Subject: Drill rig for small tunnels

Hello,

We supply and maintain equipment for small mines and tunnel contractors, most of them a day's drive from a proper workshop. They still drill by hand. We want to offer them a wheeled tunnel drill rig with a single boom, about 40 a year. It has to be cheap, and a village mechanic must be able to repair it.

It drills holes of 38 to 60 mm, at least 1.8 m deep in one pass, with the T38 rods that we already stock. The rock needs up to 15 kN behind the bit. Level holes into the face start 0.5 m above the floor and go up to 4 m; now and then there is a hole in a side wall. There is no electric supply at the face, only water and air at 12 bar on 3/4 inch claw couplings.

In travel it may be 2.25 m wide, 3.3 m high and 9.5 m long. It should weigh 5.5 tonnes, which is what our lorries load. The outer wheel must turn within a 5.5 m radius. We need 10 km/h on the level, ramps of 1 in 7, and all four wheels on the ground when one stands on a 150 mm stone. Floors are wet, muddy and rough.

One person drives, sets up and drills without leaving the seat. The seat needs a roof against falling stone that can later be type-tested to ISO 3449. There must be an emergency stop in the cab and another within reach of someone standing outside. Electrics are 24 V, like the rest of our fleet.

The maker is a steel fabrication shop. It has no foundry, and at this volume we won't pay for press tools.

Regards,
Head of equipment supply

---

**What the rock and the tunnel ask**

Three load cases decide most sizes. The first is 15 kN of feed into a level hole 4 m up, which tries to lift the front wheels. The second is the same push into a side wall, which tries to roll the rig over. The third is the low hole, where feed push and the boom's own weight both press the boom down. Added to these are mud, a 60 Hz hammer and a mechanic with ordinary spanners.

**A carrier that bends in the middle**

Crawlers of this weight rarely reach 10 km/h. A rigid chassis with a steered axle at 30 degrees and the same 2.5 m wheelbase needs sqrt((4.33 + 1.0)² + 2.5²) = 5.9 m, too much. An articulated frame with its joint midway and 35 degrees of lock needs 1.25 / tan 17.5° + 1.005 = 4.97 m. It also lets both axles be plain, bought loader axles without steering knuckles.

The rear axle rocks 7 degrees each way, which is 1,600 × tan 7° = 196 mm across the track. For drilling, two rams on the rails lock it. Each holds 96 kN at 250 bar, 460 mm from the middle, or 44 kN m.

**Standing on the wheels, and where that fails**

I tried to do without jacks, which add legs, cylinders and valves to a cheap machine. With the axle locked, I estimate that the front wheels stay down to about 16.5 kN of feed at the highest level hole. This is 10% to spare. Weight behind the rear axle works against it. A closed tail box of 0.46 t would leave only 15.7 kN, so the batteries lie in an open tray of 0.18 t: 0.28 t × 9.81 × 1.41 m / 4.48 m is 0.9 kN gained.

Sideways the margin is worse. About 56 kN of dry weight × 0.8 m is 45 kN m, so 15 kN tips the rig above roughly 3 m. There the operator turns the feed pressure down. That is no safeguard, and the cylinder's 18.5 kN can lift the front wheels too. The slide would push with 36, so a relief keeps it to 18.5 as well, which is still too much for the wheels alone. Jacks worked from the seat must widen the stance and reach behind the rear axle, with feed and slide dead until they stand; their spread has to be worked out. They must grip sideways too: about 3 m ahead of the front axle, 15 kN into a side wall asks 15 × 5.5 / 2.5 = 33 kN of the front wheels, more than mud gives.

**Aiming one drill with few joints**

A boom with swing and telescope covers more face from one position, but costs two more heavy joints. I use lift, knuckle, roll and tilt. With the roll axis pointing at the face, the drill circles it at 1.0 m radius. Lift runs from -16 to +50 degrees on a 1.74 m boom. Level holes then start 0.26 m above the floor, with the drill rolled under the axis, and reach 4.48 m, with the axis tipped up.

The drill's line always lies in a plane through the roll axis, so feed push never turns the roll drive.

**Torque at each joint**

About 900 kg hangs beyond the knuckle, an estimate.

- Lift: weight needs 28 kN m and the low hole adds 15 × 1.37 = 21. The 125 mm cylinder gives 196 kN × 0.307 m = 60 kN m on its shortest lever; I rate it at 54.
- Knuckle: moving the weight takes about 10 kN m of the rated 23.5. While drilling low, closed valves hold about 24.
- Roll: about 4.3 kN m of unbalanced weight, against 8 from a bought worm slew drive.
- Tilt: 5 kN m of weight plus 15 × 0.73 = 11, against 18.
- Slide: it must hold at least the 15 kN of feed, which its lock valve does. A port relief at 82 bar limits its push to 2,258 mm² × 8.2 MPa = 18.5 kN, of which friction should leave 16.
- Steering: two 63 mm cylinders give 15 kN m. Turning on the spot in mud has to be tested.

**Two metres of feed from a one-metre cylinder**

A direct cylinder with 2 m of stroke would be over 4 m long when out, on a 2.97 m beam. Instead, a 63/32 mm cylinder with 1 m of stroke pulls a crosshead whose chain wheels double the travel. Drilling uses the rod side, so the thin rod is in tension: 2,313 mm² × 16 MPa / 2 = 18.5 kN at the carriage. Whether friction leaves 15 has to be measured: the bit pushes 205 mm above the chain, so at a coefficient of 0.2 the carriage's blocks alone take 2 × 0.2 × 15 × 205 / 430 = 2.9. If too little is left, the cylinder must grow. The 20B-1 chain breaks at 95 kN, five times the 18.5.

Carriage and beam slide on acetal blocks with steel shims behind them, so wear is taken up with a spanner. The keeper bolts clamp through steel sleeves and not through the plastic. Two spikes steady the beam on the rock.

**Plate, because there is no foundry**

Frames, boom, post, cradle and beam are S355 plate, laser-cut and welded. This asks for flat parts, simple bends and room for a torch. The boom's diaphragms have tabs that are welded from outside through slots in the flanges. Pivot bores are finished in line after welding.

The boom is a box 216 mm wide and 210 high with 12 mm sides. Its section modulus is 486 cm³, so 27 kN m at the lift lugs gives 56 MPa. The lugs at the boom's foot are worse off: in 20 mm plate, which yields at 345, I estimate 275 MPa in the worst side hole. At full feed that could reach 275 × 18.5 / 15 = 339, so they are 30 mm thick, grown inward to clear the boom. Their middles lie 70 mm off centre instead of 75, which gives 339 × 20 / 30 × 75 / 70 = 242. The fatigue of their welds under the hammer has yet to be worked out.

The battery tray's 20 mm front plate tapers from its bolts toward the lashing eyes. If a strap pulls down with 25 kN at one eye, the plate sees about 39 MPa.

Pivot pins are turned from quenched and tempered 42CrMo4. The main pivots run in phosphor bronze bushes. Cab and bonnet skins are mostly DC01 sheet, rolled or bent. The roof cap is ABS, thermoformed over a cheap mould, hence its 6 degree draft and large radii.

**Power at a face without electricity**

A 60 kW diesel drives the wheels and a triple gear pump. All sections together deliver 185 L/min × 160 bar / 600 = 49 kW, before the pump's losses. An air drill would need far more than a 3/4 inch coupling passes, so a 10 kW hydraulic drill shares the oil that the boom needs anyway. The mains only flush and lubricate it.

At the gearbox output, 570 N m × 14 / 0.5875 m gives 13.6 kN at the tyres. With full tanks a 1 in 7 ramp takes 8.3 kN, and rough ground about 3 more.

Engine, gearbox, axles, cylinders, slew drive, drill, valves and glass are all bought.

**Hoses that follow the boom**

Hoses cross the steering joint in a slack S and pass through the pedestal. Most of them break at bulkheads: two unions on the pedestal, twelve on the boom, eight on the beam, six on the carriage. A torn length is replaced without touching the rest.

**The seat and its roof**

Posts and roof bows of 50 × 5 mm tube carry a 6 mm roof sheet. For a push from the side I take 36 kN at the roof, about six times the cab's weight, and tie the cab's posts into the chassis with gussets and a yoke. One lever sets the parking brake and the axle locks. A seat switch makes the drill levers dead as one climbs past them.

**Building and servicing it**

The rear frame gets its tanks, then the front frame is pinned on. Battery tray, rear axle, engine, driveline, front axle and wheels follow, then bonnet and cab. Boom, knuckle with its slew drive, post and cradle are pinned or bolted on in turn. The feed is built on a bench and laid on the cradle. Pins come out after one flag bolt. The cab's two lifting eyes need a spreader bar.

**Check against the brief**

The jacks, the rod guide's bush, the feed beam's stop, the collision switches and lighter frames are not yet in the model that follows; all hold up its release.

- Holes 38 to 60 mm, T38: met at the drill's T38 shank, missed with plain T38 rods, which are as thick as the smallest hole and whose bits usually start at about 64 mm. The rods must be thinner than the hole, with a smaller thread at the bit; whether those in stock are has to be asked. The bare 80 mm rod guide leaves 21 mm round a 38 mm rod, so it needs a bush that opens for the coupling. Starting a hole straight is then to be tested, as is the drilling rate.
- Depth 1.8 m: met, 2.0 m.
- Level holes 0.5 to 4 m: met, 0.26 to 4.48 m.
- 15 kN of feed: for the face not yet shown, as the 10% rests on estimated weights and the feed's friction is unmeasured; the jacks' spread must prove it at 5.5 t. To be tested on mud, where tyres and jacks then need a grip of 15 / 54 = 0.28. Missed for side-wall holes above about 3 m, and on mud below that too until the jacks give side grip.
- Width 2.25 m: met, 2.01. Height 3.3 m: met, 2.97 over the lifting eyes. Length 9.5 m: met, 8.4 with boom level and feed drawn back.
- Mass 5.5 t: missed. I estimate 5.75 t dry. 141 L of oil and about 160 L of fuel add 0.12 + 0.13 t, which makes 6.0 t before the hoses are counted. The 0.5 t too many, with the weight of hoses and jacks, must come out of the frames, whose stresses must then be checked again.
- Turning 5.5 m: met, 4.97 m at the wheel. The feed's nose sweeps 5.9 m.
- 10 km/h: 12 at 760 rpm of the gearbox's output, which its maker must confirm. Ramp 1 in 7: met on paper.
- 150 mm stone: met, 196 mm.
- Water and air: a claw coupling on each rail, whose rating must cover 12 bar and isn't shown yet. 24 V: met, two 12 V batteries in series.
- One seated operator: met for driving, aiming and drilling; rods and mains hoses are fitted from the ground, a miss in setting up that the buyer has yet to rule on. The view of high holes is to be tested.
- ISO 3449: to be tested.
- Stops in the cab and outside: met in the cab and on both mudguards, missed at the feed beam, where rods are fitted. That stop's place, clear of carriage and cradle, and its lead over the boom's joints have to be worked out.
- No foundry or press tools: met, with flat, bent and turned parts. 40 a year: the shop's hours per rig have to be worked out.
- Village repair: to be tested. Low cost: not costed.

Further trade-offs: one position covers only 1.0 m each side of the roll axis. With the slide drawn back, a rolling feed can strike the boom or its hose bulkhead. No interlock prevents this; the operator must run the slide fully out first. Switches must stop roll, tilt, knuckle and slide before the feed meets the boom, in zones still to be worked out.

design.py (build123d, millimetres) builds the pieces and their assembly, and ends with product, the parts list, where each made piece names the folder of its shop programs. Part 1 of 8:

FILE: design.py
"""Wheeled single-boom tunnel drill rig. It faces -y, its left side is +x, the front axle lies over the origin."""

import math
from collections import namedtuple
from functools import cache

from build123d import *


Ram = namedtuple("Ram", "bore rod tube length closed stroke pin eye ports", defaults=[145])  # from the base pin: length to the gland, closed to the other pin, ports to the first port
Grommet = namedtuple("Grommet", "hole panel bore flange")
Taps = namedtuple("Taps", "d depth way points")  # blind threads in a bought unit; way points into it
PITCH = {6: 1, 8: 1.25, 10: 1.5, 12: 1.75, 16: 2, 20: 2.5, 24: 3}
CLEAR = {6: 6.6, 8: 9, 10: 11, 12: 13.5, 16: 17.5, 20: 22}

# Plate gauges
HEAVY, THICK, PLATE, MEDIUM, LIGHT, THIN, SKIN, SHIM = 20, 15, 12, 10, 6, 3, 2, 1

# Pivots. The pin holes of a weldment and the seats of its hubs are finished in line after welding.
PIN, SMALL_PIN, PIN_PLAY = 50, 35, 0.1
PIN_PROUD, PIN_TAIL = 14, 6  # what stands out at the flag and at the far end
FLAG_REACH, FLAG_SCREW = 55, 8
EYE_W, EYE_HALF = 54, 27.5  # a cylinder's eye, and half the gap between its lugs
LUG_HALF = EYE_HALF + HEAVY
FORK_HALF, NARROW_HALF = 96, 65  # half the gap of a main pivot's fork, and of the member inside it
CHEEK = 25
WIDE_GRIP, NARROW_GRIP = FORK_HALF + CHEEK, NARROW_HALF + HEAVY
HUB_D, HUB_BORE, HUB_L, HUB_HOLE = 90, 60, 184, 90.4
BUSH_L, BUSH_FLANGE, BUSH_FLANGE_D = 50, 3.5, 80
BUSH_PRESS, BUSH_CLOSE = 0.1, 0.08  # a bush's interference, and how far that closes its bore
SPACER_D, SPACER_PLAY, KNUCKLE_BOSS_D = 60, 0.5, 75
EYE_BORE, EYE_BUSH_L, WHEEL_BUSH_L = {SMALL_PIN: 39, PIN: 55}, 50, 30  # the seats of wrapped bushes, ISO 3547
GREASE_WAY, GREASE_HOLE, GREASE_TAP, GREASE_REACH = 9, 5, 10, 68  # under an M10 x 1 nipple

# Wheels and axles
TYRE_D, TYRE_W, LUGS, TREAD = 1175, 410, 24, 26
RIM_D, RIM_FLANGE_D, RIM_W = 610, 670, 350
TRACK, WHEELBASE, AXLE_Z = 1600, 2500, TYRE_D / 2
AXLE_R, AXLE_SEAT, AXLE_END, HALF_SHAFT = 80, 170, 520, 50
WHEEL_FACE, WHEEL_PCD, WHEEL_BOLTS, DRUM_D = 800, 410, 8, 340
PINION_END, PINION_D, FLANGE_D, FLANGE_T, FLANGE_PCD = 310, 38, 88, 14, 66
TRUNNION_D, TRUNNION_Y, HANGER_T, HANGER_BORE, HANGER_W = 90, 220, 30, 100, 180
HANGER_TOP, HANGER_BOLTS = 880, [(x, z) for x in (-55, 55) for z in (760, 840)]
ROCK, STEER, AXLE_RATIO = 7, 35, 14
LOCK_Z, LOCK_OUT, LOCK_STROKE, LOCK_TIP = 745, 48, 125, 10  # the rams that lock the rocking axle for drilling
LOCK_BOLTS, LOCK_REACH = [(y, z) for y in (-60, 60) for z in (55, 265)], LOCK_Z - LOCK_TIP - AXLE_Z - AXLE_R
CROSS_Y, CARRIER_BOLT_X, CARRIER_T = 230, 110, 16  # each Hooke joint's distance from the steering axis; the shaft's centre bearing
CARRIER_L, INSERT_D, INSERT_W = 50, 80, 24  # its ball insert swivels in the housing
SPLINE_AF, SPLINE_AT, SPLINE_SLIP = 48, (70, 130), 15  # the spline behind the front axle's joint, and its travel each way

# Front frame
FRONT_X, FRONT_Y, FRONT_END, DECK_Z = 370, -130, 760, 1085
FRONT_BOLTS = [(x, 930) for x in (-295, 295)]
PAD_Z, PAD_X, PAD_SIZE, PAD_T = AXLE_Z + AXLE_SEAT / 2, FRONT_X + HEAVY / 2, (140, 260), 30
PAD_BOLTS = [(x, y) for x in (-45, 45) for y in (-103, 103)]
TOWER_X, TOWER_Y, TOWER_TOP, FOOT_LUG_Z, FOOT_LUG_T = 300, 55, 1690, 1400, 30
TOWER_BACK = [(750, DECK_Z + PLATE), (450, 1500), (450, TOWER_TOP)]
TOWER_WEB_REACH = (60, 280)  # the webs behind the foot lugs: along the rib and along the top
HOSE_WINDOW = (190, 1190, 170, 130)  # centre x and z, width, height
BACK_WINDOW = (150, 210, 160)  # its middle up the slope, length, width
SLEW_BULKHEAD_Y, SLEW_UNIONS = 330, [(-TOWER_X - 48, z) for z in (1190, 1270)]
JOINT_Y, HINGE_Z = WHEELBASE / 2, (1010, 460)
HORN_X, HORN_R, LOCK_HOLE, STOW_HOLE = 240, 25, (95, JOINT_Y + 35), (0, JOINT_Y + 150)  # steering stops, and the pin that locks the joint
STEER_Z, STEER_ROD, STEER_BASE = 850, (230, 1150), (280, 1830)

# Rear frame
RAIL_X, RAIL_Y, RAIL_END, RAIL_TOP = 400, 1470, 3700, 1180
RAIL_OUT, SILL_Z = RAIL_X + PLATE, RAIL_TOP + MEDIUM
RAIL_LOW = AXLE_Z + RAIL_OUT * math.tan(math.radians(ROCK)) + AXLE_R / math.cos(math.radians(ROCK))  # the rocking axle stops on it
RAIL_FOOT, RAIL_GUSSET = 520, (200, 230)  # the rails' lower edge at the bulkhead; the gusset's legs along bulkhead and rail
SHELF_Z, SHELF_BOLT_X = 930, 275
GEARBOX_Y, GEARBOX_FEET, ENGINE_FEET, RADIATOR_Y = (1600, 1950), 1680, (2900, 3330), 3635
PAD_H, MOUNT_D, MOUNT_NECK, MOUNT_WASHER, FOOT_T = 20, 70, 34, 5, 25  # two-piece rubber mounts
FOOT_Z = SHELF_Z + HEAVY + PAD_H
RADIATOR_X, CORE_Y, CORE_Z, SHROUD_Y, BAFFLE_Y, COOLANT_CAP = 320, (3595, 3690), (FOOT_Z, 1830), 3562, 3713, (3640, 2050)
STAY_TOP, STAY_FOOT, SWAY_GAP = 1700, 200, 10  # the radiator's upper mounts; its room to the fan's guard and to the bonnet
CRANK_Z, BELL_Y, BELL_R, PUMP_Z = 1130, 2780, 240, 1260
OUTPUT_Y = (GEARBOX_Y[0] - 30, GEARBOX_Y[1] + 30)
YOKE_L = OUTPUT_Y[0] - JOINT_Y - CROSS_Y  # from a flange to the centre of its joint
AXLE_CROSS_Y = PINION_END + YOKE_L
BALLAST_X, BALLAST_Y, BALLAST_Z, BALLAST_FOOT = 975, (RAIL_END + HEAVY, 4100), (1010, 1115), (380, 770)  # an open tray; only its front plate reaches down, to the lower bolts
BALLAST_BOLTS = [(x, z) for x in (-330, -200, 200, 330) for z in (810,)] + [(x, 1050) for x in (-350, 350)]
BATTERY_AT, BATTERY_SIZE, BATTERY_Z, WELL_PLAY = (740, 3910), (353, 175, 190), 1040, 6  # case L5, EN 50342-2
LASHING_AT = (930, 3790)
COVER_BOLT_Y = 125
TANK_X, TANK_Y, TANK_Z, TANK_WALL = (RAIL_OUT + HEAVY, 850), (1290, 1830), (490, 1296), 4
TANK_BOLT_Y, TANK_BOLT_Z = (1540, 1740), (620, 1100)
EAR_Y, EAR_Z, EAR_BOLTS = (1225, 1312), (570, 1090), [(1255, z) for z in (600, 680, 980, 1060)]
OUTLET_AT, DRAIN_AT, STUB_HOLE, STUB_OUT, STUB_TAIL = (1370, 610), (1370, 525), 76, 70, 90
TANK_BAFFLE_Y, CLEAN_OUT_Y, CLEAN_OUT_D, DROP_PIPE = 1600, 1480, 150, 620
LEVEL_Y, LEVEL_Z = 1335, (600, 780)
OIL_GAUGE_X, OIL_GAUGE_Z = 690, (600, 1180)  # the upper port
BAFFLE_TOP, OIL_LEVELS = 950, (1030, 1140)  # 117 and 141 L; all rods out lower the oil by 30
INLET_AT, SILL_UNIT_AT = (3450, 850), (365, 3050)  # water and air inlets; return filter and battery isolator
FILLER_AT, FILLER_D, FILLER_L, FILLER_LEAN = (770, 1210), 76, 130, 30
STEP_Y, STEP_W, STEP_OUT, STEP_Z, STEP_H, TREAD_SUNK = 1620, 360, 140, (520, 880), 40, 3
STEP_LEG_Y, TANK_RIB = [STEP_Y + way * (STEP_W - LIGHT) / 2 for way in (-1, 1)], 40  # the ribs behind the legs
GUARD_X = (660, 990)
GUARD_RIB_X, GUARD_LOOP = (GUARD_X[0], TANK_X[1] - TANK_WALL, GUARD_X[1] - TANK_WALL), (960, 2020)

# Cab
CAB_X, CAB_Y, CAB_END, FLOOR_Z, CAB_TOP = 650, 1320, 2450, 1440, 2780
CAB_IN, FLOOR_TOP, ROOF_Z = CAB_X - THIN, FLOOR_Z + LIGHT, CAB_TOP + LIGHT
COWL_R, COWL_HALF = 770, 57.5  # the front is one arc: radius and half angle
COWL_Y = CAB_Y + (COWL_R - SKIN) * math.cos(math.radians(COWL_HALF))
SKIRT_Z, WAIST_Z, BELT_Z, SCREEN_FOOT, SCREEN_RAKE = 1315, 1930, 2060, 1780, 90
NOTCH_AT, NOTCH_Z, COWL_MID_Z, BEAD_Z = 30, 1825, 1895, (FLOOR_Z - 12, FLOOR_Z + 15)
PILLAR, PILLAR_WALL, PILLAR_Y = 50, 5, (CAB_Y + 25, 2135, CAB_END - 25)
BOW_Y, BOW_L, ROOF_HORN_X, ROOF_HORN_L = (PILLAR_Y[0], 1750, *PILLAR_Y[1:]), 2 * (CAB_IN - PILLAR), 200, 250  # the protective frame under the roof cap
DOOR_Y, DOOR_Z, DOOR_GAP, DOOR_OPEN = (1380, 2080), (1515, 2735), 5, 180
DOOR_HINGE_Z, HINGE_LIFT, HOLDER_AT = (2170, 2590), 9, (2355, 1475)
LATCH_T, LATCH_THROW, BOLT_SIZE, BOLT_BITE, BOLT_PLAY = 24, 24, (20, 12), 12, 0.2
RELEASE_D, RELEASE_L, RELEASE_SLOT = 8, 30, 14  # the shoulder screw from the latch's bolt to the outside grip, and the slot that it runs in
HANDLE_SIZE, HANDLE_FLOOR, SLIDER_SIZE = (140, 70, 24), 6, (52, 48, 10)
SEAL_FREE, SEAL_FITTED, SEAL_INSET, JAMB_TONGUE = 9, 6, (6, 22), 36  # a sponge bulb that the door presses face-on
JAMB_X = CAB_X - LIGHT - SEAL_FITTED
MOUNT_X, MOUNT_Y, MOUNT_HOLE, POST, FLOOR_RIB_Y, FLOOR_RIB_H = 370, (1510, 2330), MOUNT_NECK + 0.5, 60, (1345, 1460, 2140, 2390), 55
SILL_X, SILL_Y, YOKE_X, YOKE_Z = 330, MOUNT_Y[0] - POST / 2, 300, (975, 1290)  # the sill's inner edge and front end; the yoke between the rear posts
CAP_H, CAP_SHEET, CAP_WALL, CAP_POST_D, CAP_POST_L, CAP_HOLE = 125, 4, 3.2, 40, 72, 22  # the cap's holes leave it room to grow with heat
CAP_POSTS, CAP_PANEL, CAP_WASHER_T = [(x, y) for y in BOW_Y[:3] for x in (450, -450)], (1440, 600, 460, 16), 3  # the panel's middle, width, length and rise
CAP_Z = ROOF_Z + PILLAR + CAP_POST_L + CAP_WALL - CAP_H
SCREEN_BEAD, PANE_BEAD, SCREEN_FLANGE = 4, 3, 34  # the glass lies on polyurethane, and touches no steel
LAMP_AT, LEAD_AT, MIRROR_AT = (450, 1075), (450, 1260, 40), (635, 1015, 2520)
SEAT_Y, COLUMN_Y, PEDAL_AT, STAND_AT, STAND_SIZE = 2050, 1290, (160, 1400), (440, 1775), (260, 440, 170)
PEDAL_HOLE, RETURN_AT, FLUSH_AT, PARKING_AT, PARKING_HOLE = (160, 1500), (560, 1700), (440, 2060), (-340, 2000), (-340, 2100)
FLOOR_WINDOW, RETURN_WINDOW = (STAND_AT[0], 1730, 190, 310), (STAND_AT[0], 1950, 190, 72)
LEDGE_W, STAND_RIM, COVER_FLANGE = 38, 85, 45
COVER_SCREWS = [(STAND_SIZE[0] / 2 - 28, z) for z in (150, 230)]
VALVE_FEET = [(STAND_SIZE[0] / 2 - LEDGE_W / 2, y) for y in (-192, 192)]
DASH_Y, DASH_Z, DASH_W, DASH_UNITS, FUSE_Z = (1060, 1200), 1790, 520, ((-60, 1135), (170, 1135)), 1620
FLOOR_SEAM, ROOF_X, ROOF_Y, ROOF_SEAM, WIPER_Z, HANDLE_AT = 1900, 680, (1020, 2480), 1750, 1765, (1490, 1760)
ROOF_SHOULDER = [(ROOF_X, 2070, 30), (ROOF_X + 35, 2130, 70)]  # the roof steps out behind the doors
LEVERS, LEVER_STEP, WIPER_SWEEP = 8, 36, 25
LAMP_GROMMET, PEDAL_GROMMET, LOOM_GROMMET = Grommet(20, LIGHT, 12, 3), Grommet(32, LIGHT, 24, 4), Grommet(50, LIGHT, 38, 4)
WIRE_HOLE = (-120, DASH_Y[0] + 60)
HOSE_GROMMET, COLUMN_HOLE_Y = Grommet(90, LIGHT, 78, 4), COLUMN_Y + 107

# Bonnet
HOOD_X, HOOD_Y, HOOD_TOP, HOOD_TAIL_Z = 480, (2460, 3460, 3960), 2040, 2000
HOOD_FOOT, FLAP_Y, FLAP_TOP, FLAP_OPEN, FLAP_HINGE_Y = SILL_Z + MEDIUM, 2810, 1960, 104, (2930, 3330)
HOOD_BOLTS = [(450, y) for y in (2560, 3300, 3650)]
GRIP_AT, GRIP_SIZE, FLAP_BOLT_Z = (2930, 1350), (70, 110), 9
CLEANER_Y, CLEANER_D = 2900, 210
FAN_Z, FAN_R, GUARD_Y, EXHAUST_AT = 1400, 240, 3515, (370, 1885)
STRUT_Y, STRUT_FOOT, STRUT_HEAD = 3430, (432, 1605), (437, 1852)  # past centre when the flap is shut, so the strut holds it there too
FLAP_TUBE, FLAP_TUBE_WALL, FLAP_RAIL_Z = 20, 1.5, (SILL_Z + 60, FLAP_TOP - 30)  # the frame behind a flap's skin
FLAP_FRAME_Y, FLAP_RIB_Y = (FLAP_Y + 30, STRUT_Y + MEDIUM), (3025, STRUT_Y)
TAIL_POST, TAIL_POST_H, TAIL_LAMP_Z = (400, 4060), 480, 1480

# Boom, in its own frame: origin on the foot pin, -y toward the tip
FOOT, BOOM_L, BOOM_ANGLE, LIFT_RANGE = (-50, 1620), 1740, 31, (-16, 50)
BOOM_HALF, BOOM_END_R, BOOM_SKIN, BOOM_BOX = 105, 95, 97, (-1550, -190)
BOOM_OUT = FORK_HALF + PLATE
DOUBLER_REACH, DOUBLER_R = 230, 92  # a doubler is widest past the box's end, where the fork's ear bends most
LIFT_BASE, LIFT_EYE, KNUCKLE_BASE = (-125, 1195), (-1330, -200), (-570, 180)
DIAPHRAGM_Y, TAB, TAB_PLAY = (-1530, -1095, -630, -420, -200), 120, 0.4  # at the ends of the box and of each cylinder's lugs
BULKHEAD_Y, GUIDE_Y, GUIDE_AT = -1330, -420, (215, 20)
UNION, UNION_PITCH, UNION_STEP, UNION_HOLE = 26, 1.5, 48, 27  # M26 x 1.5 bulkhead unions, ISO 8434-1
UNION_STUD, LOCKNUT_H, SWIVEL_DEEP = 38, 8, 12
SWIVEL_OFF = UNION_STUD - PLATE - SWIVEL_DEEP  # a swivel nut seats on the stud's cone, this far from the plate
BOOM_UNIONS = [(300 + k * UNION_STEP, z) for z in (70, 20) for k in range(6)]

# Knuckle and slew drive: origin on the knuckle pin, z along the slew axis
KNUCKLE_ANGLE, KNUCKLE_RANGE, KNUCKLE_EYE = 32, (-5, 85), (385, -35)
SLEW_Y, SLEW_Z, SLEW_D, SLEW_H, RING_H, RING_D = 120, 245, 436, 80, 10, 400
WORM_AT, SLEW_ANGLE = (233, 50), -4
SLEW_LOW_BOLTS = [(170 * math.sin(math.radians(a)) * s, 170 * math.cos(math.radians(a))) for s in (-1, 1) for a in range(45, 136, 18)]
SLEW_TOP_BOLTS = [(180 * math.sin(math.radians(a)), 180 * math.cos(math.radians(a))) for a in range(0, 360, 18) if a % 180 not in (36, 144)]

# Post: origin on top of the slew ring
POST_D, TILT_PIN, TILT_BASE, TILT_ANGLE, TILT_RANGE = 420, (275, 360), (-85, 165), -17.5, (-72.5, 17.5)  # from parallel with the slew axis to square to it

# Cradle and feed: origin on the tilt pin, -y toward the rock
CRADLE_Y, CRADLE_Z, SADDLE_Y, TILT_EYE = (-1350, 90), (80, 235), (-1260, 0), (-1265, 20)
SLIDE_BASE, SLIDE_EYE, SLIDE_RANGE = (-1120, 180), (470, 210), (-500, 300)  # the rod rises to its eye, and so passes outside the slew motor when the feed rolls
BLOCK_L, BLOCK_X, BLOCK_H, BLOCK_PLAY, BLOCK_BOLT_X, BLOCK_BOLT_Y = 180, (115, 190), 32, 0.5, 165, (-55, 0, 55)
SLEEVE_D, SLEEVE_WALL, SLEEVE_HOLE = 22, 4.5, 22.5  # 225 MPa under an M12 bolt at 115 N m
BLOCK_T, LIP_PLAY = 13, 0.2
LIP = (BLOCK_H - PLATE) / 2 - SHIM - LIP_PLAY
BEAM_Y, BEAM_Z, BEAM_HALF, WEB = (-2050, 920), (260, 480), 140, 8
WEB_SEAM, TOP_SEAM, RUNNER_Y = -620, -280, (-1830, 540)  # the beam is butt-welded from two lengths
BEAM_MID, WEB_OUT = sum(BEAM_Z) / 2, FORK_HALF + WEB
SLOT_SIZE, WINDOW_SIZE = (130, 52), (170, 110)
NOSE_SIZE, NOSE_BOLTS = (300, 230), [(x, BEAM_MID + z) for x in (-127, 127) for z in (-78, 0, 78)]
SPIKE_X, SPIKE_D, SPIKE_L, SPIKE_SEAT = 75, 45, 200, 30
DRILL_Z, GUIDE_PLATE_Y, GUIDE_BORE, GUIDE_PCD = 730, -2000, 80, 116
GUIDE_BOLTS = [(124, -1975), (124, -1870)]
LINK, ROLLER, LINK_H, LINK_IN, LINK_W, LINK_BORE = 31.75, 19.05, 26.4, 19.6, 37, 10.24  # roller chain 20B-1, ISO 606: it breaks at 95 kN, five times the feed's peak
END_WHEEL_Y, END_WHEEL_Z, END_PCD, TWIN_PCD = (-1945, 770), 414, 160, 110
RAM_Z, RAM_BASE_Y, RAM_REST_Y = END_WHEEL_Z - (END_PCD - TWIN_PCD) / 2, 620, -470
ANCHOR_Y, ANCHOR_Z, ANCHOR_HALF, KEY_HOLE = (-1835, -525), RAM_Z + TWIN_PCD / 2, 15, 26  # the chains' ends on the beam
HITCH_Y, HITCH_Z = 70, 525  # and on the carriage, each side of its middle
CHAIN_PIN, CHAIN_HOLE, CHAIN_GRIP, LUG_REACH = 10, 10.2, ANCHOR_HALF + MEDIUM, 16  # a lug ends short of the second link's plates
FEED_RANGE, TWIN_Y = (-1140, 860), (-95, -235)
SHOE_SIZE, SHOE_BOLT_Z, SHOE_SEAT, SHOE_HOLE = (FORK_HALF - LUG_HALF - BLOCK_PLAY, 60, BEAM_Z[1] - BEAM_Z[0] - 2 * (PLATE + BLOCK_PLAY)), (-25, 25), 20, 10.2
TENSION_X, TENSION_L, RUNNER_RIB_Y = 48, 250, (430, 535)
SHELF_LEVEL, SHELF_UNIONS = 320, [(225 + k * UNION_STEP, -810) for k in range(6)] + [(225 + k * UNION_STEP, -700) for k in range(2)]
CARRIAGE_Y, CARRIAGE_X, CARRIAGE_TOP = (-860, -250), 100, 615
CARRIAGE_Z, CARRIAGE_MID = BEAM_Z[1] + (BLOCK_H - PLATE) / 2, sum(CARRIAGE_Y) / 2
FEED_STOP_Y = (CARRIAGE_Y[0] - FEED_RANGE[1], CARRIAGE_Y[1] - FEED_RANGE[0] + PLATE)
KEEPER_Y = (CARRIAGE_Y[0] + BLOCK_L / 2, CARRIAGE_Y[1] - BLOCK_L / 2)
ARM_Y, ARM_UNIONS = -590, [(320 + k * UNION_STEP, 695) for k in range(6)]
DRILL_BOLTS = [(x, y) for x in (-78, 78) for y in (-780, -330)]
SHANK_D, SHANK_Y = 38, -1210  # T38 shank adapter

# Cylinders, at 160 bar
LIFT_RAM = Ram(125, 70, 146, 790, 1145, 480, PIN, 100, 160)
KNUCKLE_RAM = Ram(110, 56, 127, 810, 938, 550, PIN, 90, 155)
TILT_RAM = Ram(90, 50, 105, 760, 925, 590, SMALL_PIN, 70, 270)
SLIDE_RAM = Ram(70, 45, 82, 1010, 1285, 810, SMALL_PIN, 64, 690)
FEED_RAM = Ram(63, 32, 72, 1155, 1175, 1000, PIN, 76, 90)
STEER_RAM = Ram(63, 35, 72, 470, 525, 290, SMALL_PIN, 70, 87)
STRUT = Ram(15, 8, 18, 212, 235, 150, 8.1, 16)  # gas spring 8/18
PISTON, RAM_BOTTOM, PORT_STEP = 40, 30, 50
PORT_D, PORT_H, RAM_PIPE, RAM_WAY = 26, 16, 12, 8  # a plain cylinder's bosses, its outside pipe, and their bore
CROSSHEAD_Y = RAM_BASE_Y - FEED_RAM.closed - FEED_RANGE[1] / 2

# Threads in bought units
UP, DOWN, FORE, AFT, LEFT, RIGHT = (0, 0, 1), (0, 0, -1), (0, -1, 0), (0, 1, 0), (1, 0, 0), (-1, 0, 0)
FLANGE_BOLTS = [(FLANGE_PCD / 2 * math.cos(a), FLANGE_PCD / 2 * math.sin(a)) for a in (math.radians(45 + 90 * k) for k in range(4))]
WHEEL_HOLES = [(WHEEL_PCD / 2 * math.cos(a), WHEEL_PCD / 2 * math.sin(a)) for a in (2 * math.pi * k / WHEEL_BOLTS for k in range(WHEEL_BOLTS))]
HUB_TAPS = Taps(20, 30, DOWN, [(x, y, WHEEL_FACE) for x, y in WHEEL_HOLES])
PINION_TAPS = Taps(10, FLANGE_T, DOWN, [(x, y, PINION_END) for x, y in FLANGE_BOLTS])
OUTPUT_TAPS = [Taps(10, FLANGE_T, way, [(x, y, AXLE_Z + z) for x, z in FLANGE_BOLTS]) for y, way in zip(OUTPUT_Y, (AFT, FORE))]
PUMP_TAPS = Taps(12, 25, AFT, [(x, GEARBOX_Y[0], PUMP_Z) for x in (-85, 85)])
SLEW_LOW_TAPS = Taps(16, 32, UP, [(x, y, 0) for x, y in SLEW_LOW_BOLTS])
SLEW_TOP_TAPS = Taps(16, 32, DOWN, [(x, y, SLEW_H + RING_H) for x, y in SLEW_TOP_BOLTS])
SEAT_TAPS = Taps(8, 18, UP, [(x, y, 0) for x in (-120, 120) for y in (-120, 120)])
COLUMN_TAPS = Taps(8, 18, UP, [(x, 0, 0) for x in (-45, 45)])
PEDAL_TAPS = Taps(8, 18, UP, [(0, y, 0) for y in (-25, 25)])
LAMP_TAPS = Taps(8, 20, UP, [(0, 0, 0)])
BOX_TAPS = Taps(8, 18, UP, [(x, 0, 0) for x in (-50, 50)])
CLEANER_TAPS = Taps(8, 18, UP, [(0, y, 0) for y in (-140, 140)])
WIPER_TAPS = Taps(8, 16, AFT, [(0, 0.1, z) for z in (-50, 50)])
HOLDER_TAPS = Taps(8, 16, UP, [(0, y, 0) for y in (-18, 18)])
LOCK_TAPS = Taps(16, 22, LEFT, [(0, y, z) for y, z in LOCK_BOLTS])
RADIATOR_TAPS = [Taps(16, 26, UP, [(x, RADIATOR_Y, FOOT_Z) for x in (SHELF_BOLT_X, -SHELF_BOLT_X)]), *[Taps(16, 26, (-way, 0, 0), [(way * RADIATOR_X, RADIATOR_Y, STAY_TOP)]) for way in (1, -1)]]


# ---------------------------------------------------------------- sketch and placing helpers


def rounded_path(corners, closed):
    """Lines and arcs through (x, y) corners; a third number rounds that corner."""
    points, runs = [Vector(c[0], c[1]) for c in corners], []
    for k, (corner, p) in enumerate(zip(corners, points)):
        if len(corner) < 3 or not corner[2]:
            runs.append((p, None, p))
            continue
        a, b = (points[k - 1] - p).normalized(), (points[(k + 1) % len(points)] - p).normalized()
        half = math.acos(a.dot(b)) / 2
        leg = corner[2] / math.tan(half)
        runs.append((p + a * leg, p + (a + b).normalized() * (corner[2] / math.sin(half) - corner[2]), p + b * leg))
    edges = []
    for k, (start, middle, end) in enumerate(runs):
        if middle is not None:
            edges.append(Edge.make_three_point_arc(start, middle, end))
        if closed or k + 1 < len(runs):
            edges.append(Edge.make_line(end, runs[(k + 1) % len(runs)][0]))
    return edges


def facing_up(edges):
    face = Face(Wire(edges))
    return face if face.normal_at().Z > 0 else -face


def outline(*corners):
    """A face through (x, y) corners; a third number rounds that corner."""
    return facing_up(rounded_path(corners, True))


def symmetric(*corners):
    """The same from its +x half."""
    return outline(*corners, *[(-c[0], *c[1:]) for c in corners[::-1] if c[0]])


def span(x0, x1, y0, y1, r=0):
    return outline((x0, y0, r), (x1, y0, r), (x1, y1, r), (x0, y1, r))


def around(*stops):
    """A face whose edge runs anticlockwise through corners (x, y) and round eyes (x, y, radius)."""
    circles, runs, edges = [(Vector(s[0], s[1]), s[2] if len(s) > 2 else 0) for s in stops], [], []
    for (p, r), (q, s) in zip(circles, circles[1:] + circles[:1]):
        out = (q - p).normalized().rotate(Axis.Z, -math.degrees(math.acos((r - s) / (q - p).length)))
        runs.append((p + out * r, q + out * s))
    for k, (start, end) in enumerate(runs):
        if circles[k][1]:
            before = runs[k - 1]
            edges.append(Edge.make_tangent_arc(before[1], (before[1] - before[0]).normalized(), start))
        edges.append(Edge.make_line(start, end))
    return facing_up(edges)


def folded(corners, t):
    """The section of a bent sheet, t to the left of the line through corners; a third number is a bend's inner radius."""
    points = [Vector(c[0], c[1]) for c in corners]
    lefts = [(q - p).normalized().rotate(Axis.Z, 90) for p, q in zip(points, points[1:])]
    near, far = [], []
    for corner, p, a, b in zip(corners, points, lefts[:1] + lefts, lefts + lefts[-1:]):
        q, r, inward = p + (a + b) * (t / (1 + a.dot(b))), corner[2] if len(corner) > 2 else 0, a.cross(b).Z > 0
        near.append((p.X, p.Y, r and r + t * inward))
        far.append((q.X, q.Y, r and r + t * (not inward)))
    return outline(*near, *far[::-1])


def rod(a, b, d):
    a, b = Vector(a), Vector(b)
    return Solid.make_cylinder(d / 2, (b - a).length, Plane(a, z_dir=b - a))


def block(x0, x1, y0, y1, z0, z1, r=0):
    box = Solid.make_box(x1 - x0, y1 - y0, z1 - z0, Plane((x0, y0, z0)))
    return box.fillet(r, box.edges()) if r else box


def bent_rod(points, d, r):
    """A rod through points, with bends of radius r."""
    points, edges = [Vector(p) for p in points], []
    start = points[0]
    for before, p, after in zip(points, points[1:], points[2:]):
        a, b = (before - p).normalized(), (after - p).normalized()
        leg = r / math.tan(math.acos(a.dot(b)) / 2)
        edges += [Edge.make_line(start, p + a * leg), Edge.make_tangent_arc(p + a * leg, -a, p + b * leg)]
        start = p + b * leg
    path = Wire([*edges, Edge.make_line(start, points[-1])])
    return Solid.sweep(Face(Wire.make_circle(d / 2, Plane(points[0], z_dir=points[1] - points[0]))), path)


def bores(taps):
    return [rod(p, Vector(p) + Vector(taps.way) * taps.depth, taps.d) for p in taps.points]


def threads(*sets):
    return [{"male": False, "d": t.d, "pitch": PITCH[t.d], "from": list(p), "to": list(Vector(p) + Vector(t.way) * t.depth)} for t in sets for p in t.points]


def flag_hole(pin, turn):
    return pin[0] + FLAG_REACH * math.cos(math.radians(turn)), pin[1] + FLAG_REACH * math.sin(math.radians(turn))


def mirrored(points):
    return [(s * p[0], *p[1:]) for s in (1, -1) for p in points]


def side(x):
    """Stands a sketch lengthwise: its x and y become y and z, and it grows from x toward +x."""
    return Plane.YZ.offset(x).location


def pair(x, t):
    return [side(x), side(-x - t)]


def cross(y):
    """Stands a sketch across: its y becomes z, and it grows from y toward -y."""
    return Plane.XZ.offset(-y).location


def cross_pair(y, t):
    return [cross(y), Pos(0, y - t, 0) * Rot(0, 0, 180) * cross(0)]


def level_pair(z, t):
    return [Pos(0, 0, z), Pos(0, 0, z + t) * Rot(0, 180, 0)]


def along(p, q):
    """Lays a strip's y from p toward q, both (y, z)."""
    return Pos(0, *p[:2]) * Rot(math.degrees(math.atan2(q[1] - p[1], q[0] - p[0])), 0, 0)


def aim(point, way):
    return Plane(point, x_dir=AFT if way[0] else LEFT, z_dir=way).location


def copies(piece, places, frame=Location()):
    return [frame * place * piece for place in places]


def spot(frame, *point):
    return list((frame * Pos(*point)).position)


def heading(frame, way):
    return list(Vector(spot(frame, *way)) - frame.position)


WORLD = Location()
BOOM = Pos(0, *FOOT) * Rot(-BOOM_ANGLE, 0, 0)
KNUCKLE = BOOM * Pos(0, -BOOM_L, 0) * Rot(BOOM_ANGLE + KNUCKLE_ANGLE, 0, 0)
SLEW = KNUCKLE * Pos(0, SLEW_Y, SLEW_Z)
TURRET = SLEW * Pos(0, 0, SLEW_H + RING_H) * Rot(0, 0, SLEW_ANGLE)
FEED = TURRET * Pos(0, *TILT_PIN) * Rot(TILT_ANGLE, 0, 0)


# ---------------------------------------------------------------- pins, bushes and cylinders


def pin_length(half_grip):
    return 2 * half_grip + PIN_PROUD + PIN_TAIL


def pivot_pin(d, half_grip):
    """From quenched and tempered bar. Its flag lies on z = 0. The clearance comes off the pin."""
    with BuildPart() as pin:
        with BuildSketch(Plane.XY.offset(PIN_PROUD)):
            Circle((d - PIN_PLAY) / 2)
        extrude(amount=-pin_length(half_grip))
        chamfer(pin.edges().filter_by(GeomType.CIRCLE), 2)
    return pin.part


def make_main_pin():
    return pivot_pin(PIN, WIDE_GRIP)


def greased_pin(half_grip):
    """Greased from its end."""
    reach = min(half_grip, GREASE_REACH)
    with BuildPart() as pin:
        add(pivot_pin(PIN, half_grip))
        with Locations((0, 0, PIN_PROUD)):
            CounterBoreHole(GREASE_WAY / 2, 5, GREASE_TAP, PIN_PROUD + reach + GREASE_HOLE)  # M10 x 1
        add(rod((0, 0, -reach), (PIN, 0, -reach), GREASE_HOLE), mode=Mode.SUBTRACT)
    return pin.part


def make_short_pin():
    return greased_pin(LUG_HALF)


def make_knuckle_pin():
    return greased_pin(NARROW_GRIP)


def make_ram_pin():
    return pivot_pin(PIN, WEB_OUT)


def make_wheel_pin():
    return pivot_pin(SMALL_PIN, WEB_OUT)


@cache
def make_eye_pin():
    return pivot_pin(SMALL_PIN, LUG_HALF)


def make_middle_pin():
    return pivot_pin(SMALL_PIN, NARROW_GRIP)


def make_long_pin():
    return pivot_pin(SMALL_PIN, WIDE_GRIP)


def make_main_flag():  # Welded to its pin and bolted to the lug.
    with BuildPart() as plate:
        with BuildSketch():
            add(around((0, 0, PIN / 2 + 11), (FLAG_REACH, 0, 17)))
            with Locations((0, 0)):
                Circle((PIN + 0.3) / 2, mode=Mode.SUBTRACT)
            with Locations((FLAG_REACH, 0)):
                Circle(CLEAR[FLAG_SCREW] / 2, mode=Mode.SUBTRACT)
        extrude(amount=MEDIUM)
    return plate.part


@cache
def make_small_flag():
    with BuildPart() as plate:
        with BuildSketch():
            add(around((0, 0, SMALL_PIN / 2 + 11), (FLAG_REACH, 0, 17)))
            with Locations((0, 0)):
                Circle((SMALL_PIN + 0.3) / 2, mode=Mode.SUBTRACT)
            with Locations((FLAG_REACH, 0)):
                Circle(CLEAR[FLAG_SCREW] / 2, mode=Mode.SUBTRACT)
        extrude(amount=MEDIUM)
    return plate.part


def sleeve(d, bore, length):
    with BuildPart() as tube:
        with BuildSketch():
            Circle(d / 2)
            Circle(bore / 2, mode=Mode.SUBTRACT)
        extrude(amount=length)
        chamfer(tube.edges().filter_by(GeomType.CIRCLE), 1)
    return tube.part


def make_pivot_hub():
    with BuildPart() as hub:
        add(sleeve(HUB_D, HUB_BORE, HUB_L))
        add(rod((0, 0, HUB_L / 2), (HUB_D, 0, HUB_L / 2), 10), mode=Mode.SUBTRACT)  # M10 x 1 for the grease nipple
    return hub.part


def make_hinge_hub():
    return sleeve(HUB_D, HUB_BORE, BUSH_L)


def flanged_bush(bore, d, length, flange_d):
    """The flange lies on z = 0, the body is pressed in below it."""
    bore += BUSH_CLOSE
    with BuildPart() as bush:
        with BuildSketch(Plane.XZ):
            add(outline((bore / 2 + 1, BUSH_FLANGE), (flange_d / 2, BUSH_FLANGE), (flange_d / 2, 0), ((d + BUSH_PRESS) / 2, 0),
                        ((d + BUSH_PRESS) / 2, 1 - length), ((d + BUSH_PRESS) / 2 - 1, -length), (bore / 2, -length), (bore / 2, BUSH_FLANGE - 1)))
        revolve(axis=Axis.Z)
    return bush.part


def make_pivot_bush():
    return flanged_bush(PIN, HUB_BORE, BUSH_L, BUSH_FLANGE_D)


def make_short_boss():
    """Welded inside a cheek and drilled with it, it carries the pin up to the cylinder's eye."""
    return sleeve(SPACER_D, SMALL_PIN, NARROW_HALF - EYE_HALF)


def make_knuckle_boss():
    return sleeve(KNUCKLE_BOSS_D, PIN, NARROW_HALF - EYE_HALF)


def make_long_boss():
    return sleeve(SPACER_D, SMALL_PIN, FORK_HALF - EYE_HALF)


def make_wheel_spacer():
    return sleeve(SPACER_D, SMALL_PIN + SPACER_PLAY, FORK_HALF - EYE_HALF)


def make_ram_spacer():
    return sleeve(SPACER_D, PIN + SPACER_PLAY, FORK_HALF - EYE_HALF)


GREASE_NIPPLE_D = 10  # thread, major diameter
GREASE_NIPPLE_DEEP = 5.5  # length of the thread
GREASE_NIPPLE_AF = 11  # hexagon, across flats
GREASE_NIPPLE_BODY = 3  # height of the hexagon
GREASE_NIPPLE_ANGLE = 0  # the head's lean from the thread's axis
GREASE_NIPPLE_Z = 3  # height at which the head's axis leaves the thread's
GREASE_NIPPLE_OUT = 0  # along the head's axis to its foot
GREASE_NIPPLE_HEAD = 6.5  # diameter of the head's bead, which the coupler grips


@cache
def make_grease_nipple():
    lean = math.radians(GREASE_NIPPLE_ANGLE)
    along = (math.sin(lean), 0, math.cos(lean))
    with BuildPart() as nipple:
        Cylinder(GREASE_NIPPLE_D / 2, GREASE_NIPPLE_DEEP, align=(Align.CENTER, Align.CENTER, Align.MAX))
        chamfer(nipple.edges().group_by(Axis.Z)[0], 0.6)
        with BuildSketch():
            RegularPolygon(GREASE_NIPPLE_AF / 2, 6, major_radius=False, rotation=30)  # a flat faces +x
        extrude(amount=GREASE_NIPPLE_BODY)
        with BuildSketch(Plane(origin=(0, 0, GREASE_NIPPLE_Z), x_dir=(along[2], 0, -along[0]), z_dir=(0, -1, 0))):  # half the head
            f = GREASE_NIPPLE_OUT
            Polygon((0, 0), (3, 0), (3, f), (2.45, f + 1.4), (2.45, f + 2.8), (GREASE_NIPPLE_HEAD / 2, f + 3.8), (GREASE_NIPPLE_HEAD / 2, f + 4.9), (1.6, f + 7.5), (0, f + 7.5), align=None)
        revolve(axis=Axis((0, 0, GREASE_NIPPLE_Z), along))
        with Locations(Plane(origin=(0, 0, GREASE_NIPPLE_Z), x_dir=(along[2], 0, -along[0]), z_dir=along).offset(GREASE_NIPPLE_OUT + 7.5)):
            Cylinder(1, 1, mode=Mode.SUBTRACT)
            with Locations((0, 0, -0.9)):
                Sphere(0.9)  # the ball that closes it
        with Locations((0, 0, -GREASE_NIPPLE_DEEP)):
            Cylinder(1.25, GREASE_NIPPLE_DEEP + GREASE_NIPPLE_Z, align=(Align.CENTER, Align.CENTER, Align.MIN), mode=Mode.SUBTRACT)
    return nipple.part

# The rig shakes: every screw goes in with medium thread-locker. Hexagon bolts are class 10.9, cap screws 12.9. The keepers' M12 take 115 N m.


@cache
def hex_bolt(d, length):
    """ISO 4017."""
    flats, head = {6: (10, 4), 8: (13, 5.3), 10: (16, 6.4), 12: (18, 7.5), 16: (24, 10), 20: (30, 12.5)}[d]
    with BuildPart() as bolt:
        with BuildSketch():
            RegularPolygon(flats / 2, 6, major_radius=False)
        extrude(amount=head)
        Cylinder(d / 2, length, align=(Align.CENTER, Align.CENTER, Align.MAX))
    return bolt.part


@cache
def cap_screw(d, length):
    """ISO 4762."""
    head, key = 1.5 * d, 14
    with BuildPart() as screw:
        Cylinder(head / 2, d, align=(Align.CENTER, Align.CENTER, Align.MIN))
        Cylinder(d / 2, length, align=(Align.CENTER, Align.CENTER, Align.MAX))
        with BuildSketch(Plane.XY.offset(d)):
            RegularPolygon(key / 2, 6, major_radius=False)
        extrude(amount=-d / 2, mode=Mode.SUBTRACT)
    return screw.part


NUT_H = 14.8


@cache
def hex_nut(d, flats, height):
    with BuildPart() as nut:
        with BuildSketch():
            RegularPolygon(flats / 2, 6, major_radius=False)
            Circle(d / 2, mode=Mode.SUBTRACT)
        extrude(amount=height)
    return nut.part


def make_tension_nut():
    """ISO 4032; the second on each screw locks the first."""
    return hex_nut(16, 24, NUT_H)


def shoulder_screw(d, length, thread, tail, head):
    """ISO 7379. Its shoulder stands on z = 0."""
    across, high, key = head
    with BuildPart() as screw:
        add([rod((0, 0, -tail), (0, 0, 0), thread), rod((0, 0, 0), (0, 0, length), d - 0.02), rod((0, 0, length), (0, 0, length + high), across)])
        with BuildSketch(Plane.XY.offset(length + high)):
            RegularPolygon(key / 2, 6, major_radius=False)
        extrude(amount=-0.6 * high, mode=Mode.SUBTRACT)
    return screw.part


@cache
def wrapped_bush(bore, d, length, stands=Align.CENTER):
    """ISO 3547, with a 20 degree lead-in outside."""
    with BuildPart() as bush:
        Cylinder(d / 2, length, align=(Align.CENTER, Align.CENTER, stands))
        chamfer(bush.edges().filter_by(GeomType.CIRCLE), 1, math.tan(math.radians(20)), reference=bush.faces().filter_by(GeomType.CYLINDER)[0])
        Hole(bore / 2)
        chamfer(bush.edges().filter_by(GeomType.CIRCLE).filter_by(lambda e: abs(e.radius - bore / 2) < 0.01), 0.4)
        with Locations((0, -d / 2, 0)):
            Box(0.4, d, 2 * length, mode=Mode.SUBTRACT)  # the joint
    return bush.part


def make_eye_bush():
    return wrapped_bush(SMALL_PIN, EYE_BORE[SMALL_PIN], EYE_BUSH_L)


def make_large_eye_bush():
    return wrapped_bush(PIN, EYE_BORE[PIN], EYE_BUSH_L)


def make_wheel_bush():
    return wrapped_bush(SMALL_PIN, EYE_BORE[SMALL_PIN], WHEEL_BUSH_L, Align.MIN)


def ram_ports(ram):
    """Where the two hoses end on a barrel, along it."""
    return ram.ports, ram.ports + PORT_STEP


def eye_nipple(ram, way):
    """A small eye is greased by a nipple of its own, a large one through its pin."""
    r = way * ram.eye / 2
    return [rod((r - 2 * way, 0, 0), (r + 3 * way, 0, 0), 10), rod((r, 0, 0), (r + 10 * way, 0, 0), 6)] * (ram.pin == SMALL_PIN)


def eye_bore(ram, way):
    return [rod((0, 0, -EYE_W / 2), (0, 0, EYE_W / 2), EYE_BORE[ram.pin]), *[rod((0, 0, 0), (way * ram.eye / 2, 0, 0), 3)] * (ram.pin == SMALL_PIN)]


def ram_barrel(ram, turn, valve=True):
    """Base pin along z, rod toward +x. The ports face +y, turned about the barrel by turn."""
    bottom, r, (near, far) = ram.eye / 2 + RAM_BOTTOM, ram.tube / 2, ram_ports(ram)
    with BuildPart() as barrel:
        Cylinder(ram.eye / 2, EYE_W)
        add([block(0, bottom, -0.4 * ram.eye, 0.4 * ram.eye, -EYE_W / 2, EYE_W / 2), rod((ram.eye / 2 + 35, 0, 0), (ram.length, 0, 0), ram.tube)])
        add([rod((bottom - 5, 0, 0), (bottom + 10, 0, 0), EYE_W), *eye_nipple(ram, -1)])
        if valve:  # gland nut, counterbalance valve, and the pipe to the rod side
            add(rod((ram.length - 50, 0, 0), (ram.length - 5, 0, 0), ram.tube + 12))
            fittings = [block(near - 25, far + 25, r - 6, r + 42, -28, 28, 3), rod((near - 50, r + 22, 0), (near, r + 22, 0), 24),
                        bent_rod([(far, r + 20, 0), (ram.length - 80, r + 20, 0), (ram.length - 80, r - 5, 0)], 12, 15)]
        else:  # the first port opens behind the piston; the second feeds a pipe to the gland, which is drilled to the rod side
            end, pipe = bottom + 10 + PISTON + ram.stroke, r + PORT_H / 2
            gland = end + RAM_WAY
            fittings = [*[rod((x, r - 6, 0), (x, r + PORT_H, 0), PORT_D) for x in (near, far, gland)], rod((far, pipe, 0), (gland, pipe, 0), RAM_PIPE)]
            ways = [rod((near, r - 2, 0), (near, r + PORT_H, 0), RAM_WAY), rod((near, r + 2, 0), (bottom + 13, r - 8, 0), RAM_WAY - 1),
                    rod((far, r + 2, 0), (far, r + PORT_H, 0), RAM_WAY + 2), rod((far, pipe, 0), (gland, pipe, 0), RAM_WAY),
                    rod((gland, ram.rod / 2 + 2, 0), (gland, r + PORT_H - 3, 0), RAM_WAY + 2), rod((end - 1, r - 11, 0), (gland, r - 11, 0), RAM_WAY)]
        add([f.rotate(Axis.X, turn) for f in fittings])
        if not valve:
            add([way.rotate(Axis.X, turn) for way in ways], mode=Mode.SUBTRACT)
        add(eye_bore(ram, -1), mode=Mode.SUBTRACT)
        add([rod((bottom + 10, 0, 0), (bottom + 10 + PISTON + ram.stroke, 0, 0), ram.bore), rod((bottom + 20, 0, 0), (ram.length, 0, 0), ram.rod + 0.2)], mode=Mode.SUBTRACT)
    return barrel.part


def ram_rod(ram, eye=True):
    """Its pin at the origin, the piston toward -x. Without an eye it ends in an M24 thread."""
    tail = ram.eye / 2 + RAM_BOTTOM + 10 - ram.closed
    with BuildPart() as piston_rod:
        add([rod((tail, 0, 0), (tail + PISTON, 0, 0), ram.bore - 0.2), rod((tail, 0, 0), (-ram.eye * 0.4 * eye, 0, 0), ram.rod)])
        if eye:
            add([rod((0, 0, -EYE_W / 2), (0, 0, EYE_W / 2), ram.eye), *eye_nipple(ram, 1)])
            if ram.rod > EYE_W:  # flats, to pass between the lugs
                with Locations((0, 0, EYE_W / 2 + 10), (0, 0, -EYE_W / 2 - 10)):
                    Box(2 * min(260, ram.closed - ram.length - 20), ram.eye, 20, mode=Mode.SUBTRACT)
            add(eye_bore(ram, 1), mode=Mode.SUBTRACT)
        else:
            add(rod((0, 0, 0), (HANGER_T, 0, 0), 24))
    return piston_rod.part


def make_lift_barrel():
    return ram_barrel(LIFT_RAM, 90)


def make_lift_rod():
    return ram_rod(LIFT_RAM)


def make_knuckle_barrel():
    return ram_barrel(KNUCKLE_RAM, 180)


def make_knuckle_rod():
    return ram_rod(KNUCKLE_RAM)


def make_tilt_barrel():
    return ram_barrel(TILT_RAM, 45)


def make_tilt_rod():
    return ram_rod(TILT_RAM)


def make_slide_barrel():
    return ram_barrel(SLIDE_RAM, 180)


def make_slide_rod():
    return ram_rod(SLIDE_RAM)


def make_feed_barrel():
    return ram_barrel(FEED_RAM, 90, valve=False)


def make_feed_rod():
    return ram_rod(FEED_RAM, eye=False)


def make_steering_barrel():
    return ram_barrel(STEER_RAM, -90, valve=False)


def make_steering_rod():
    return ram_rod(STEER_RAM)


def union_body(elbow):
    """Its stud passes through a clearance hole, and a lock nut holds it at any angle."""
    with BuildPart() as union:
        with BuildSketch():
            RegularPolygon(16, 6, major_radius=False)
        extrude(amount=14)
        add(rod((0, 0, 0), (0, 0, -UNION_STUD), UNION))
        add([bent_rod([(0, 0, 10), (0, 0, 45), (0, -35, 45)], 20, 20), rod((0, -30, 45), (0, -80, 45), 30)] if elbow else [rod((0, 0, 10), (0, 0, 30), 22), rod((0, 0, 24), (0, 0, 70), 30)])
    return union.part


def make_hose_union():
    return union_body(False)


def make_hose_elbow():
    return union_body(True)


def make_union_nut():
    return hex_nut(UNION, 36, LOCKNUT_H)


def make_hose_end():
    with BuildPart() as end:
        with BuildSketch():
            RegularPolygon(16, 6, major_radius=False)
        extrude(amount=18)
        add([rod((0, 0, 15), (0, 0, 28), 20), rod((0, 0, 24), (0, 0, 70 - SWIVEL_OFF), 30)])
        add(rod((0, 0, 0), (0, 0, SWIVEL_DEEP), UNION), mode=Mode.SUBTRACT)
    return end.part


# ---------------------------------------------------------------- boom


def make_boom_side():
    with BuildPart() as plate:
        with BuildSketch():
            add(around((-BOOM_L, 0, BOOM_END_R), (BOOM_BOX[0], -BOOM_HALF), (BOOM_BOX[1], -BOOM_HALF), (0, 0, BOOM_END_R), (BOOM_BOX[1], BOOM_HALF), (BOOM_BOX[0], BOOM_HALF)))
        extrude(amount=PLATE)
        with Locations((0, 0), (-BOOM_L, 0)):
            Hole(PIN / 2)
    return plate.part


def make_boom_doubler():
    with BuildPart() as plate:
        with BuildSketch():
            add(around((0, 0, BOOM_END_R - 15), (DOUBLER_REACH, 0, DOUBLER_R)))
        extrude(amount=PLATE)
        with Locations((0, 0)):
            Hole(PIN / 2)
        with Locations(flag_hole((0, 0), 0)):
            Hole(FLAG_SCREW / 2)  # M8
    return plate.part


def make_boom_flange():
    """The diaphragms' tabs stand in its slots, and are welded there from outside and ground flush."""
    with BuildPart() as plate:
        with BuildSketch():
            add(span(-FORK_HALF, FORK_HALF, *BOOM_BOX))
            with Locations(*[(0, y - MEDIUM / 2) for y in DIAPHRAGM_Y]):
                Rectangle(TAB + TAB_PLAY, MEDIUM + TAB_PLAY, mode=Mode.SUBTRACT)
        extrude(amount=MEDIUM)
    return plate.part


def make_boom_diaphragm():
    with BuildPart() as plate:
        with BuildSketch():
            Rectangle(2 * FORK_HALF, 2 * (BOOM_SKIN - MEDIUM))
            Rectangle(TAB, 2 * BOOM_SKIN)
            with Locations((0, -60)):  # vent
                Circle(6, mode=Mode.SUBTRACT)
        extrude(amount=MEDIUM)
    return plate.part


def make_lift_lug():
    with BuildPart() as plate:
        with BuildSketch():
            add(around((*LIFT_EYE, 62), (LIFT_EYE[0] + 230, -BOOM_SKIN), (LIFT_EYE[0] - 170, -BOOM_SKIN)))
        extrude(amount=HEAVY)
        with Locations(LIFT_EYE):
            Hole(PIN / 2)
        with Locations(flag_hole(LIFT_EYE, 60)):
            Hole(FLAG_SCREW / 2)  # M8
    return plate.part


def make_boom_top_lug():
    with BuildPart() as plate:
        with BuildSketch():
            add(around((*KNUCKLE_BASE, 58), (KNUCKLE_BASE[0] - 70, BOOM_SKIN), (KNUCKLE_BASE[0] + 150, BOOM_SKIN)))
        extrude(amount=HEAVY)
        with Locations(KNUCKLE_BASE):
            Hole(PIN / 2)
        with Locations(flag_hole(KNUCKLE_BASE, -45)):
            Hole(FLAG_SCREW / 2)  # M8
    return plate.part


def make_boom_bulkhead():
    with BuildPart() as plate:
        with BuildSketch():
            add(outline((BOOM_OUT, -30), (260, -10), (580, -10, 15), (580, 100, 15), (260, 100), (BOOM_OUT, 70)))
        extrude(amount=PLATE)
        with Locations(*BOOM_UNIONS):
            Hole(UNION_HOLE / 2)
    return plate.part

def make_hose_guide():
    with BuildPart() as plate:
        with BuildSketch():
            add(outline((BOOM_OUT, -75), (325, -75, 30), (325, 100, 30), (BOOM_OUT, 100)))
            with Locations(GUIDE_AT):
                RectangleRounded(170, 130, 25, mode=Mode.SUBTRACT)
        extrude(amount=MEDIUM)
    return plate.part


def make_hose_eye():
    with BuildPart() as plate:
        with BuildSketch():
            add(outline((BOOM_OUT, -60), (200, -60, 25), (200, 50, 25), (BOOM_OUT, 50)))
            with Locations((158, -5)):
                RectangleRounded(50, 76, 20, mode=Mode.SUBTRACT)
        extrude(amount=MEDIUM)
    return plate.part


# ---------------------------------------------------------------- knuckle, slew drive and post


def make_knuckle_cheek():
    with BuildPart() as plate:
        with BuildSketch():
            add(around((0, 0, 88), (170, -5), (*KNUCKLE_EYE, 62), (275, 175), (262, SLEW_Z - HEAVY), (-25, SLEW_Z - HEAVY)))
            with Locations((0, 0)):
                Circle(HUB_HOLE / 2, mode=Mode.SUBTRACT)
        extrude(amount=HEAVY)
        with Locations(KNUCKLE_EYE):
            Hole(PIN / 2)
        with Locations(flag_hole(KNUCKLE_EYE, 140)):
            Hole(FLAG_SCREW / 2)  # M8
    return plate.part


KNUCKLE_NOSE = [(-15, SLEW_Z - HEAVY - 3), (-100, -76, 68), (40, -76)]


def make_knuckle_nose():
    with BuildPart() as nose:
        with BuildSketch():
            add(folded(KNUCKLE_NOSE, LIGHT))
        extrude(amount=NARROW_HALF, both=True)
    return nose.part


def make_knuckle_web():
    with BuildPart() as plate:
        with BuildSketch():
            add(span(-NARROW_HALF, NARROW_HALF, 70, SLEW_Z - HEAVY))
        extrude(amount=PLATE)
    return plate.part


def make_knuckle_flange():
    with BuildPart() as plate:
        with BuildSketch():
            Circle(RING_D / 2)
            with Locations(*SLEW_LOW_BOLTS):
                Circle(CLEAR[16] / 2, mode=Mode.SUBTRACT)
        extrude(amount=HEAVY)
    return plate.part


def make_slew_housing():
    y, z = WORM_AT
    with BuildPart() as housing:
        Cylinder(SLEW_D / 2, SLEW_H, align=(Align.CENTER, Align.CENTER, Align.MIN))
        chamfer(housing.edges().filter_by(GeomType.CIRCLE), 4)
        add([rod((-160, y, z), (150, y, z), 88), rod((-175, y, z), (-150, y, z), 116), rod((140, y, z), (160, y, z), 112), block(-130, 130, 150, y, 12, SLEW_H - 6)])
        add([rod((0, 0, 40), (0, 0, 140), RING_D + 0.4), rod((0, 0, 0), (0, 0, 40), 260), rod((-175, y, z), (130, y, z), 66), rod((-85, y, z), (85, y, z), 72), *bores(SLEW_LOW_TAPS)], mode=Mode.SUBTRACT)
    return housing.part


def make_slew_ring():
    with BuildPart() as ring:
        with BuildSketch(Plane.XY.offset(40.2)):
            Circle(RING_D / 2)
            Circle(140, mode=Mode.SUBTRACT)
        extrude(amount=SLEW_H + RING_H - 40.2)
        add(bores(SLEW_TOP_TAPS), mode=Mode.SUBTRACT)
    return ring.part


def make_slew_worm():
    with BuildPart() as worm:
        add([rod((0, 0, -174.8), (0, 0, 129.8), 50), rod((0, 0, -80), (0, 0, 80), 65.6)])
        add([rod((0, 0, z), (0, 0, z + 25), 65.8) for z in (-170, 100)])
    return worm.part


def make_slew_motor():
    y, z = WORM_AT
    with BuildPart() as motor:
        add(rod((-335, y, z), (-350, y, z), 80))  # end cover
        chamfer(motor.faces().sort_by(Axis.X)[0].edges(), 4)
        add([rod((-175, y, z), (-190, y, z), 116), rod((-190, y, z), (-290, y, z), 82), rod((-285, y, z), (-335, y, z), 92)])
        add(block(-285, -210, y - 35, y + 35, z - 58, z, 4))  # port face
        with BuildSketch(Plane((-350, y, z), x_dir=UP, z_dir=RIGHT)):  # the cover's bolts
            with PolarLocations(24, 4, 45):
                RegularPolygon(7, 6)
        extrude(amount=5)
    return motor.part


def make_post_flange():
    with BuildPart() as plate:
        with BuildSketch():
            Circle(POST_D / 2)
            with Locations(*SLEW_TOP_BOLTS):
                Circle(CLEAR[16] / 2, mode=Mode.SUBTRACT)
        extrude(amount=HEAVY)
    return plate.part


def make_post_cheek():
    with BuildPart() as plate:
        with BuildSketch():
            add(around((-128, HEAVY), (128, HEAVY), (*TILT_PIN, 76), (110, 368), (-95, 262, 25), (-145, 150)))
        extrude(amount=CHEEK)
        with Locations(TILT_PIN):
            Hole(PIN / 2)
        with Locations(TILT_BASE):
            Hole(SMALL_PIN / 2)
        with Locations(flag_hole(TILT_PIN, 225), flag_hole(TILT_BASE, 60)):
            Hole(FLAG_SCREW / 2)  # M8
    return plate.part


def make_post_web():
    with BuildPart() as plate:
        with BuildSketch():
            add(span(-FORK_HALF, FORK_HALF, HEAVY, 105))
        extrude(amount=PLATE)
    return plate.part


def make_post_gusset():
    with BuildPart() as plate:
        with BuildSketch():
            add(outline((WIDE_GRIP, HEAVY), (195, HEAVY), (195, 60), (175, 190), (WIDE_GRIP, 290)))
        extrude(amount=MEDIUM)
    return plate.part
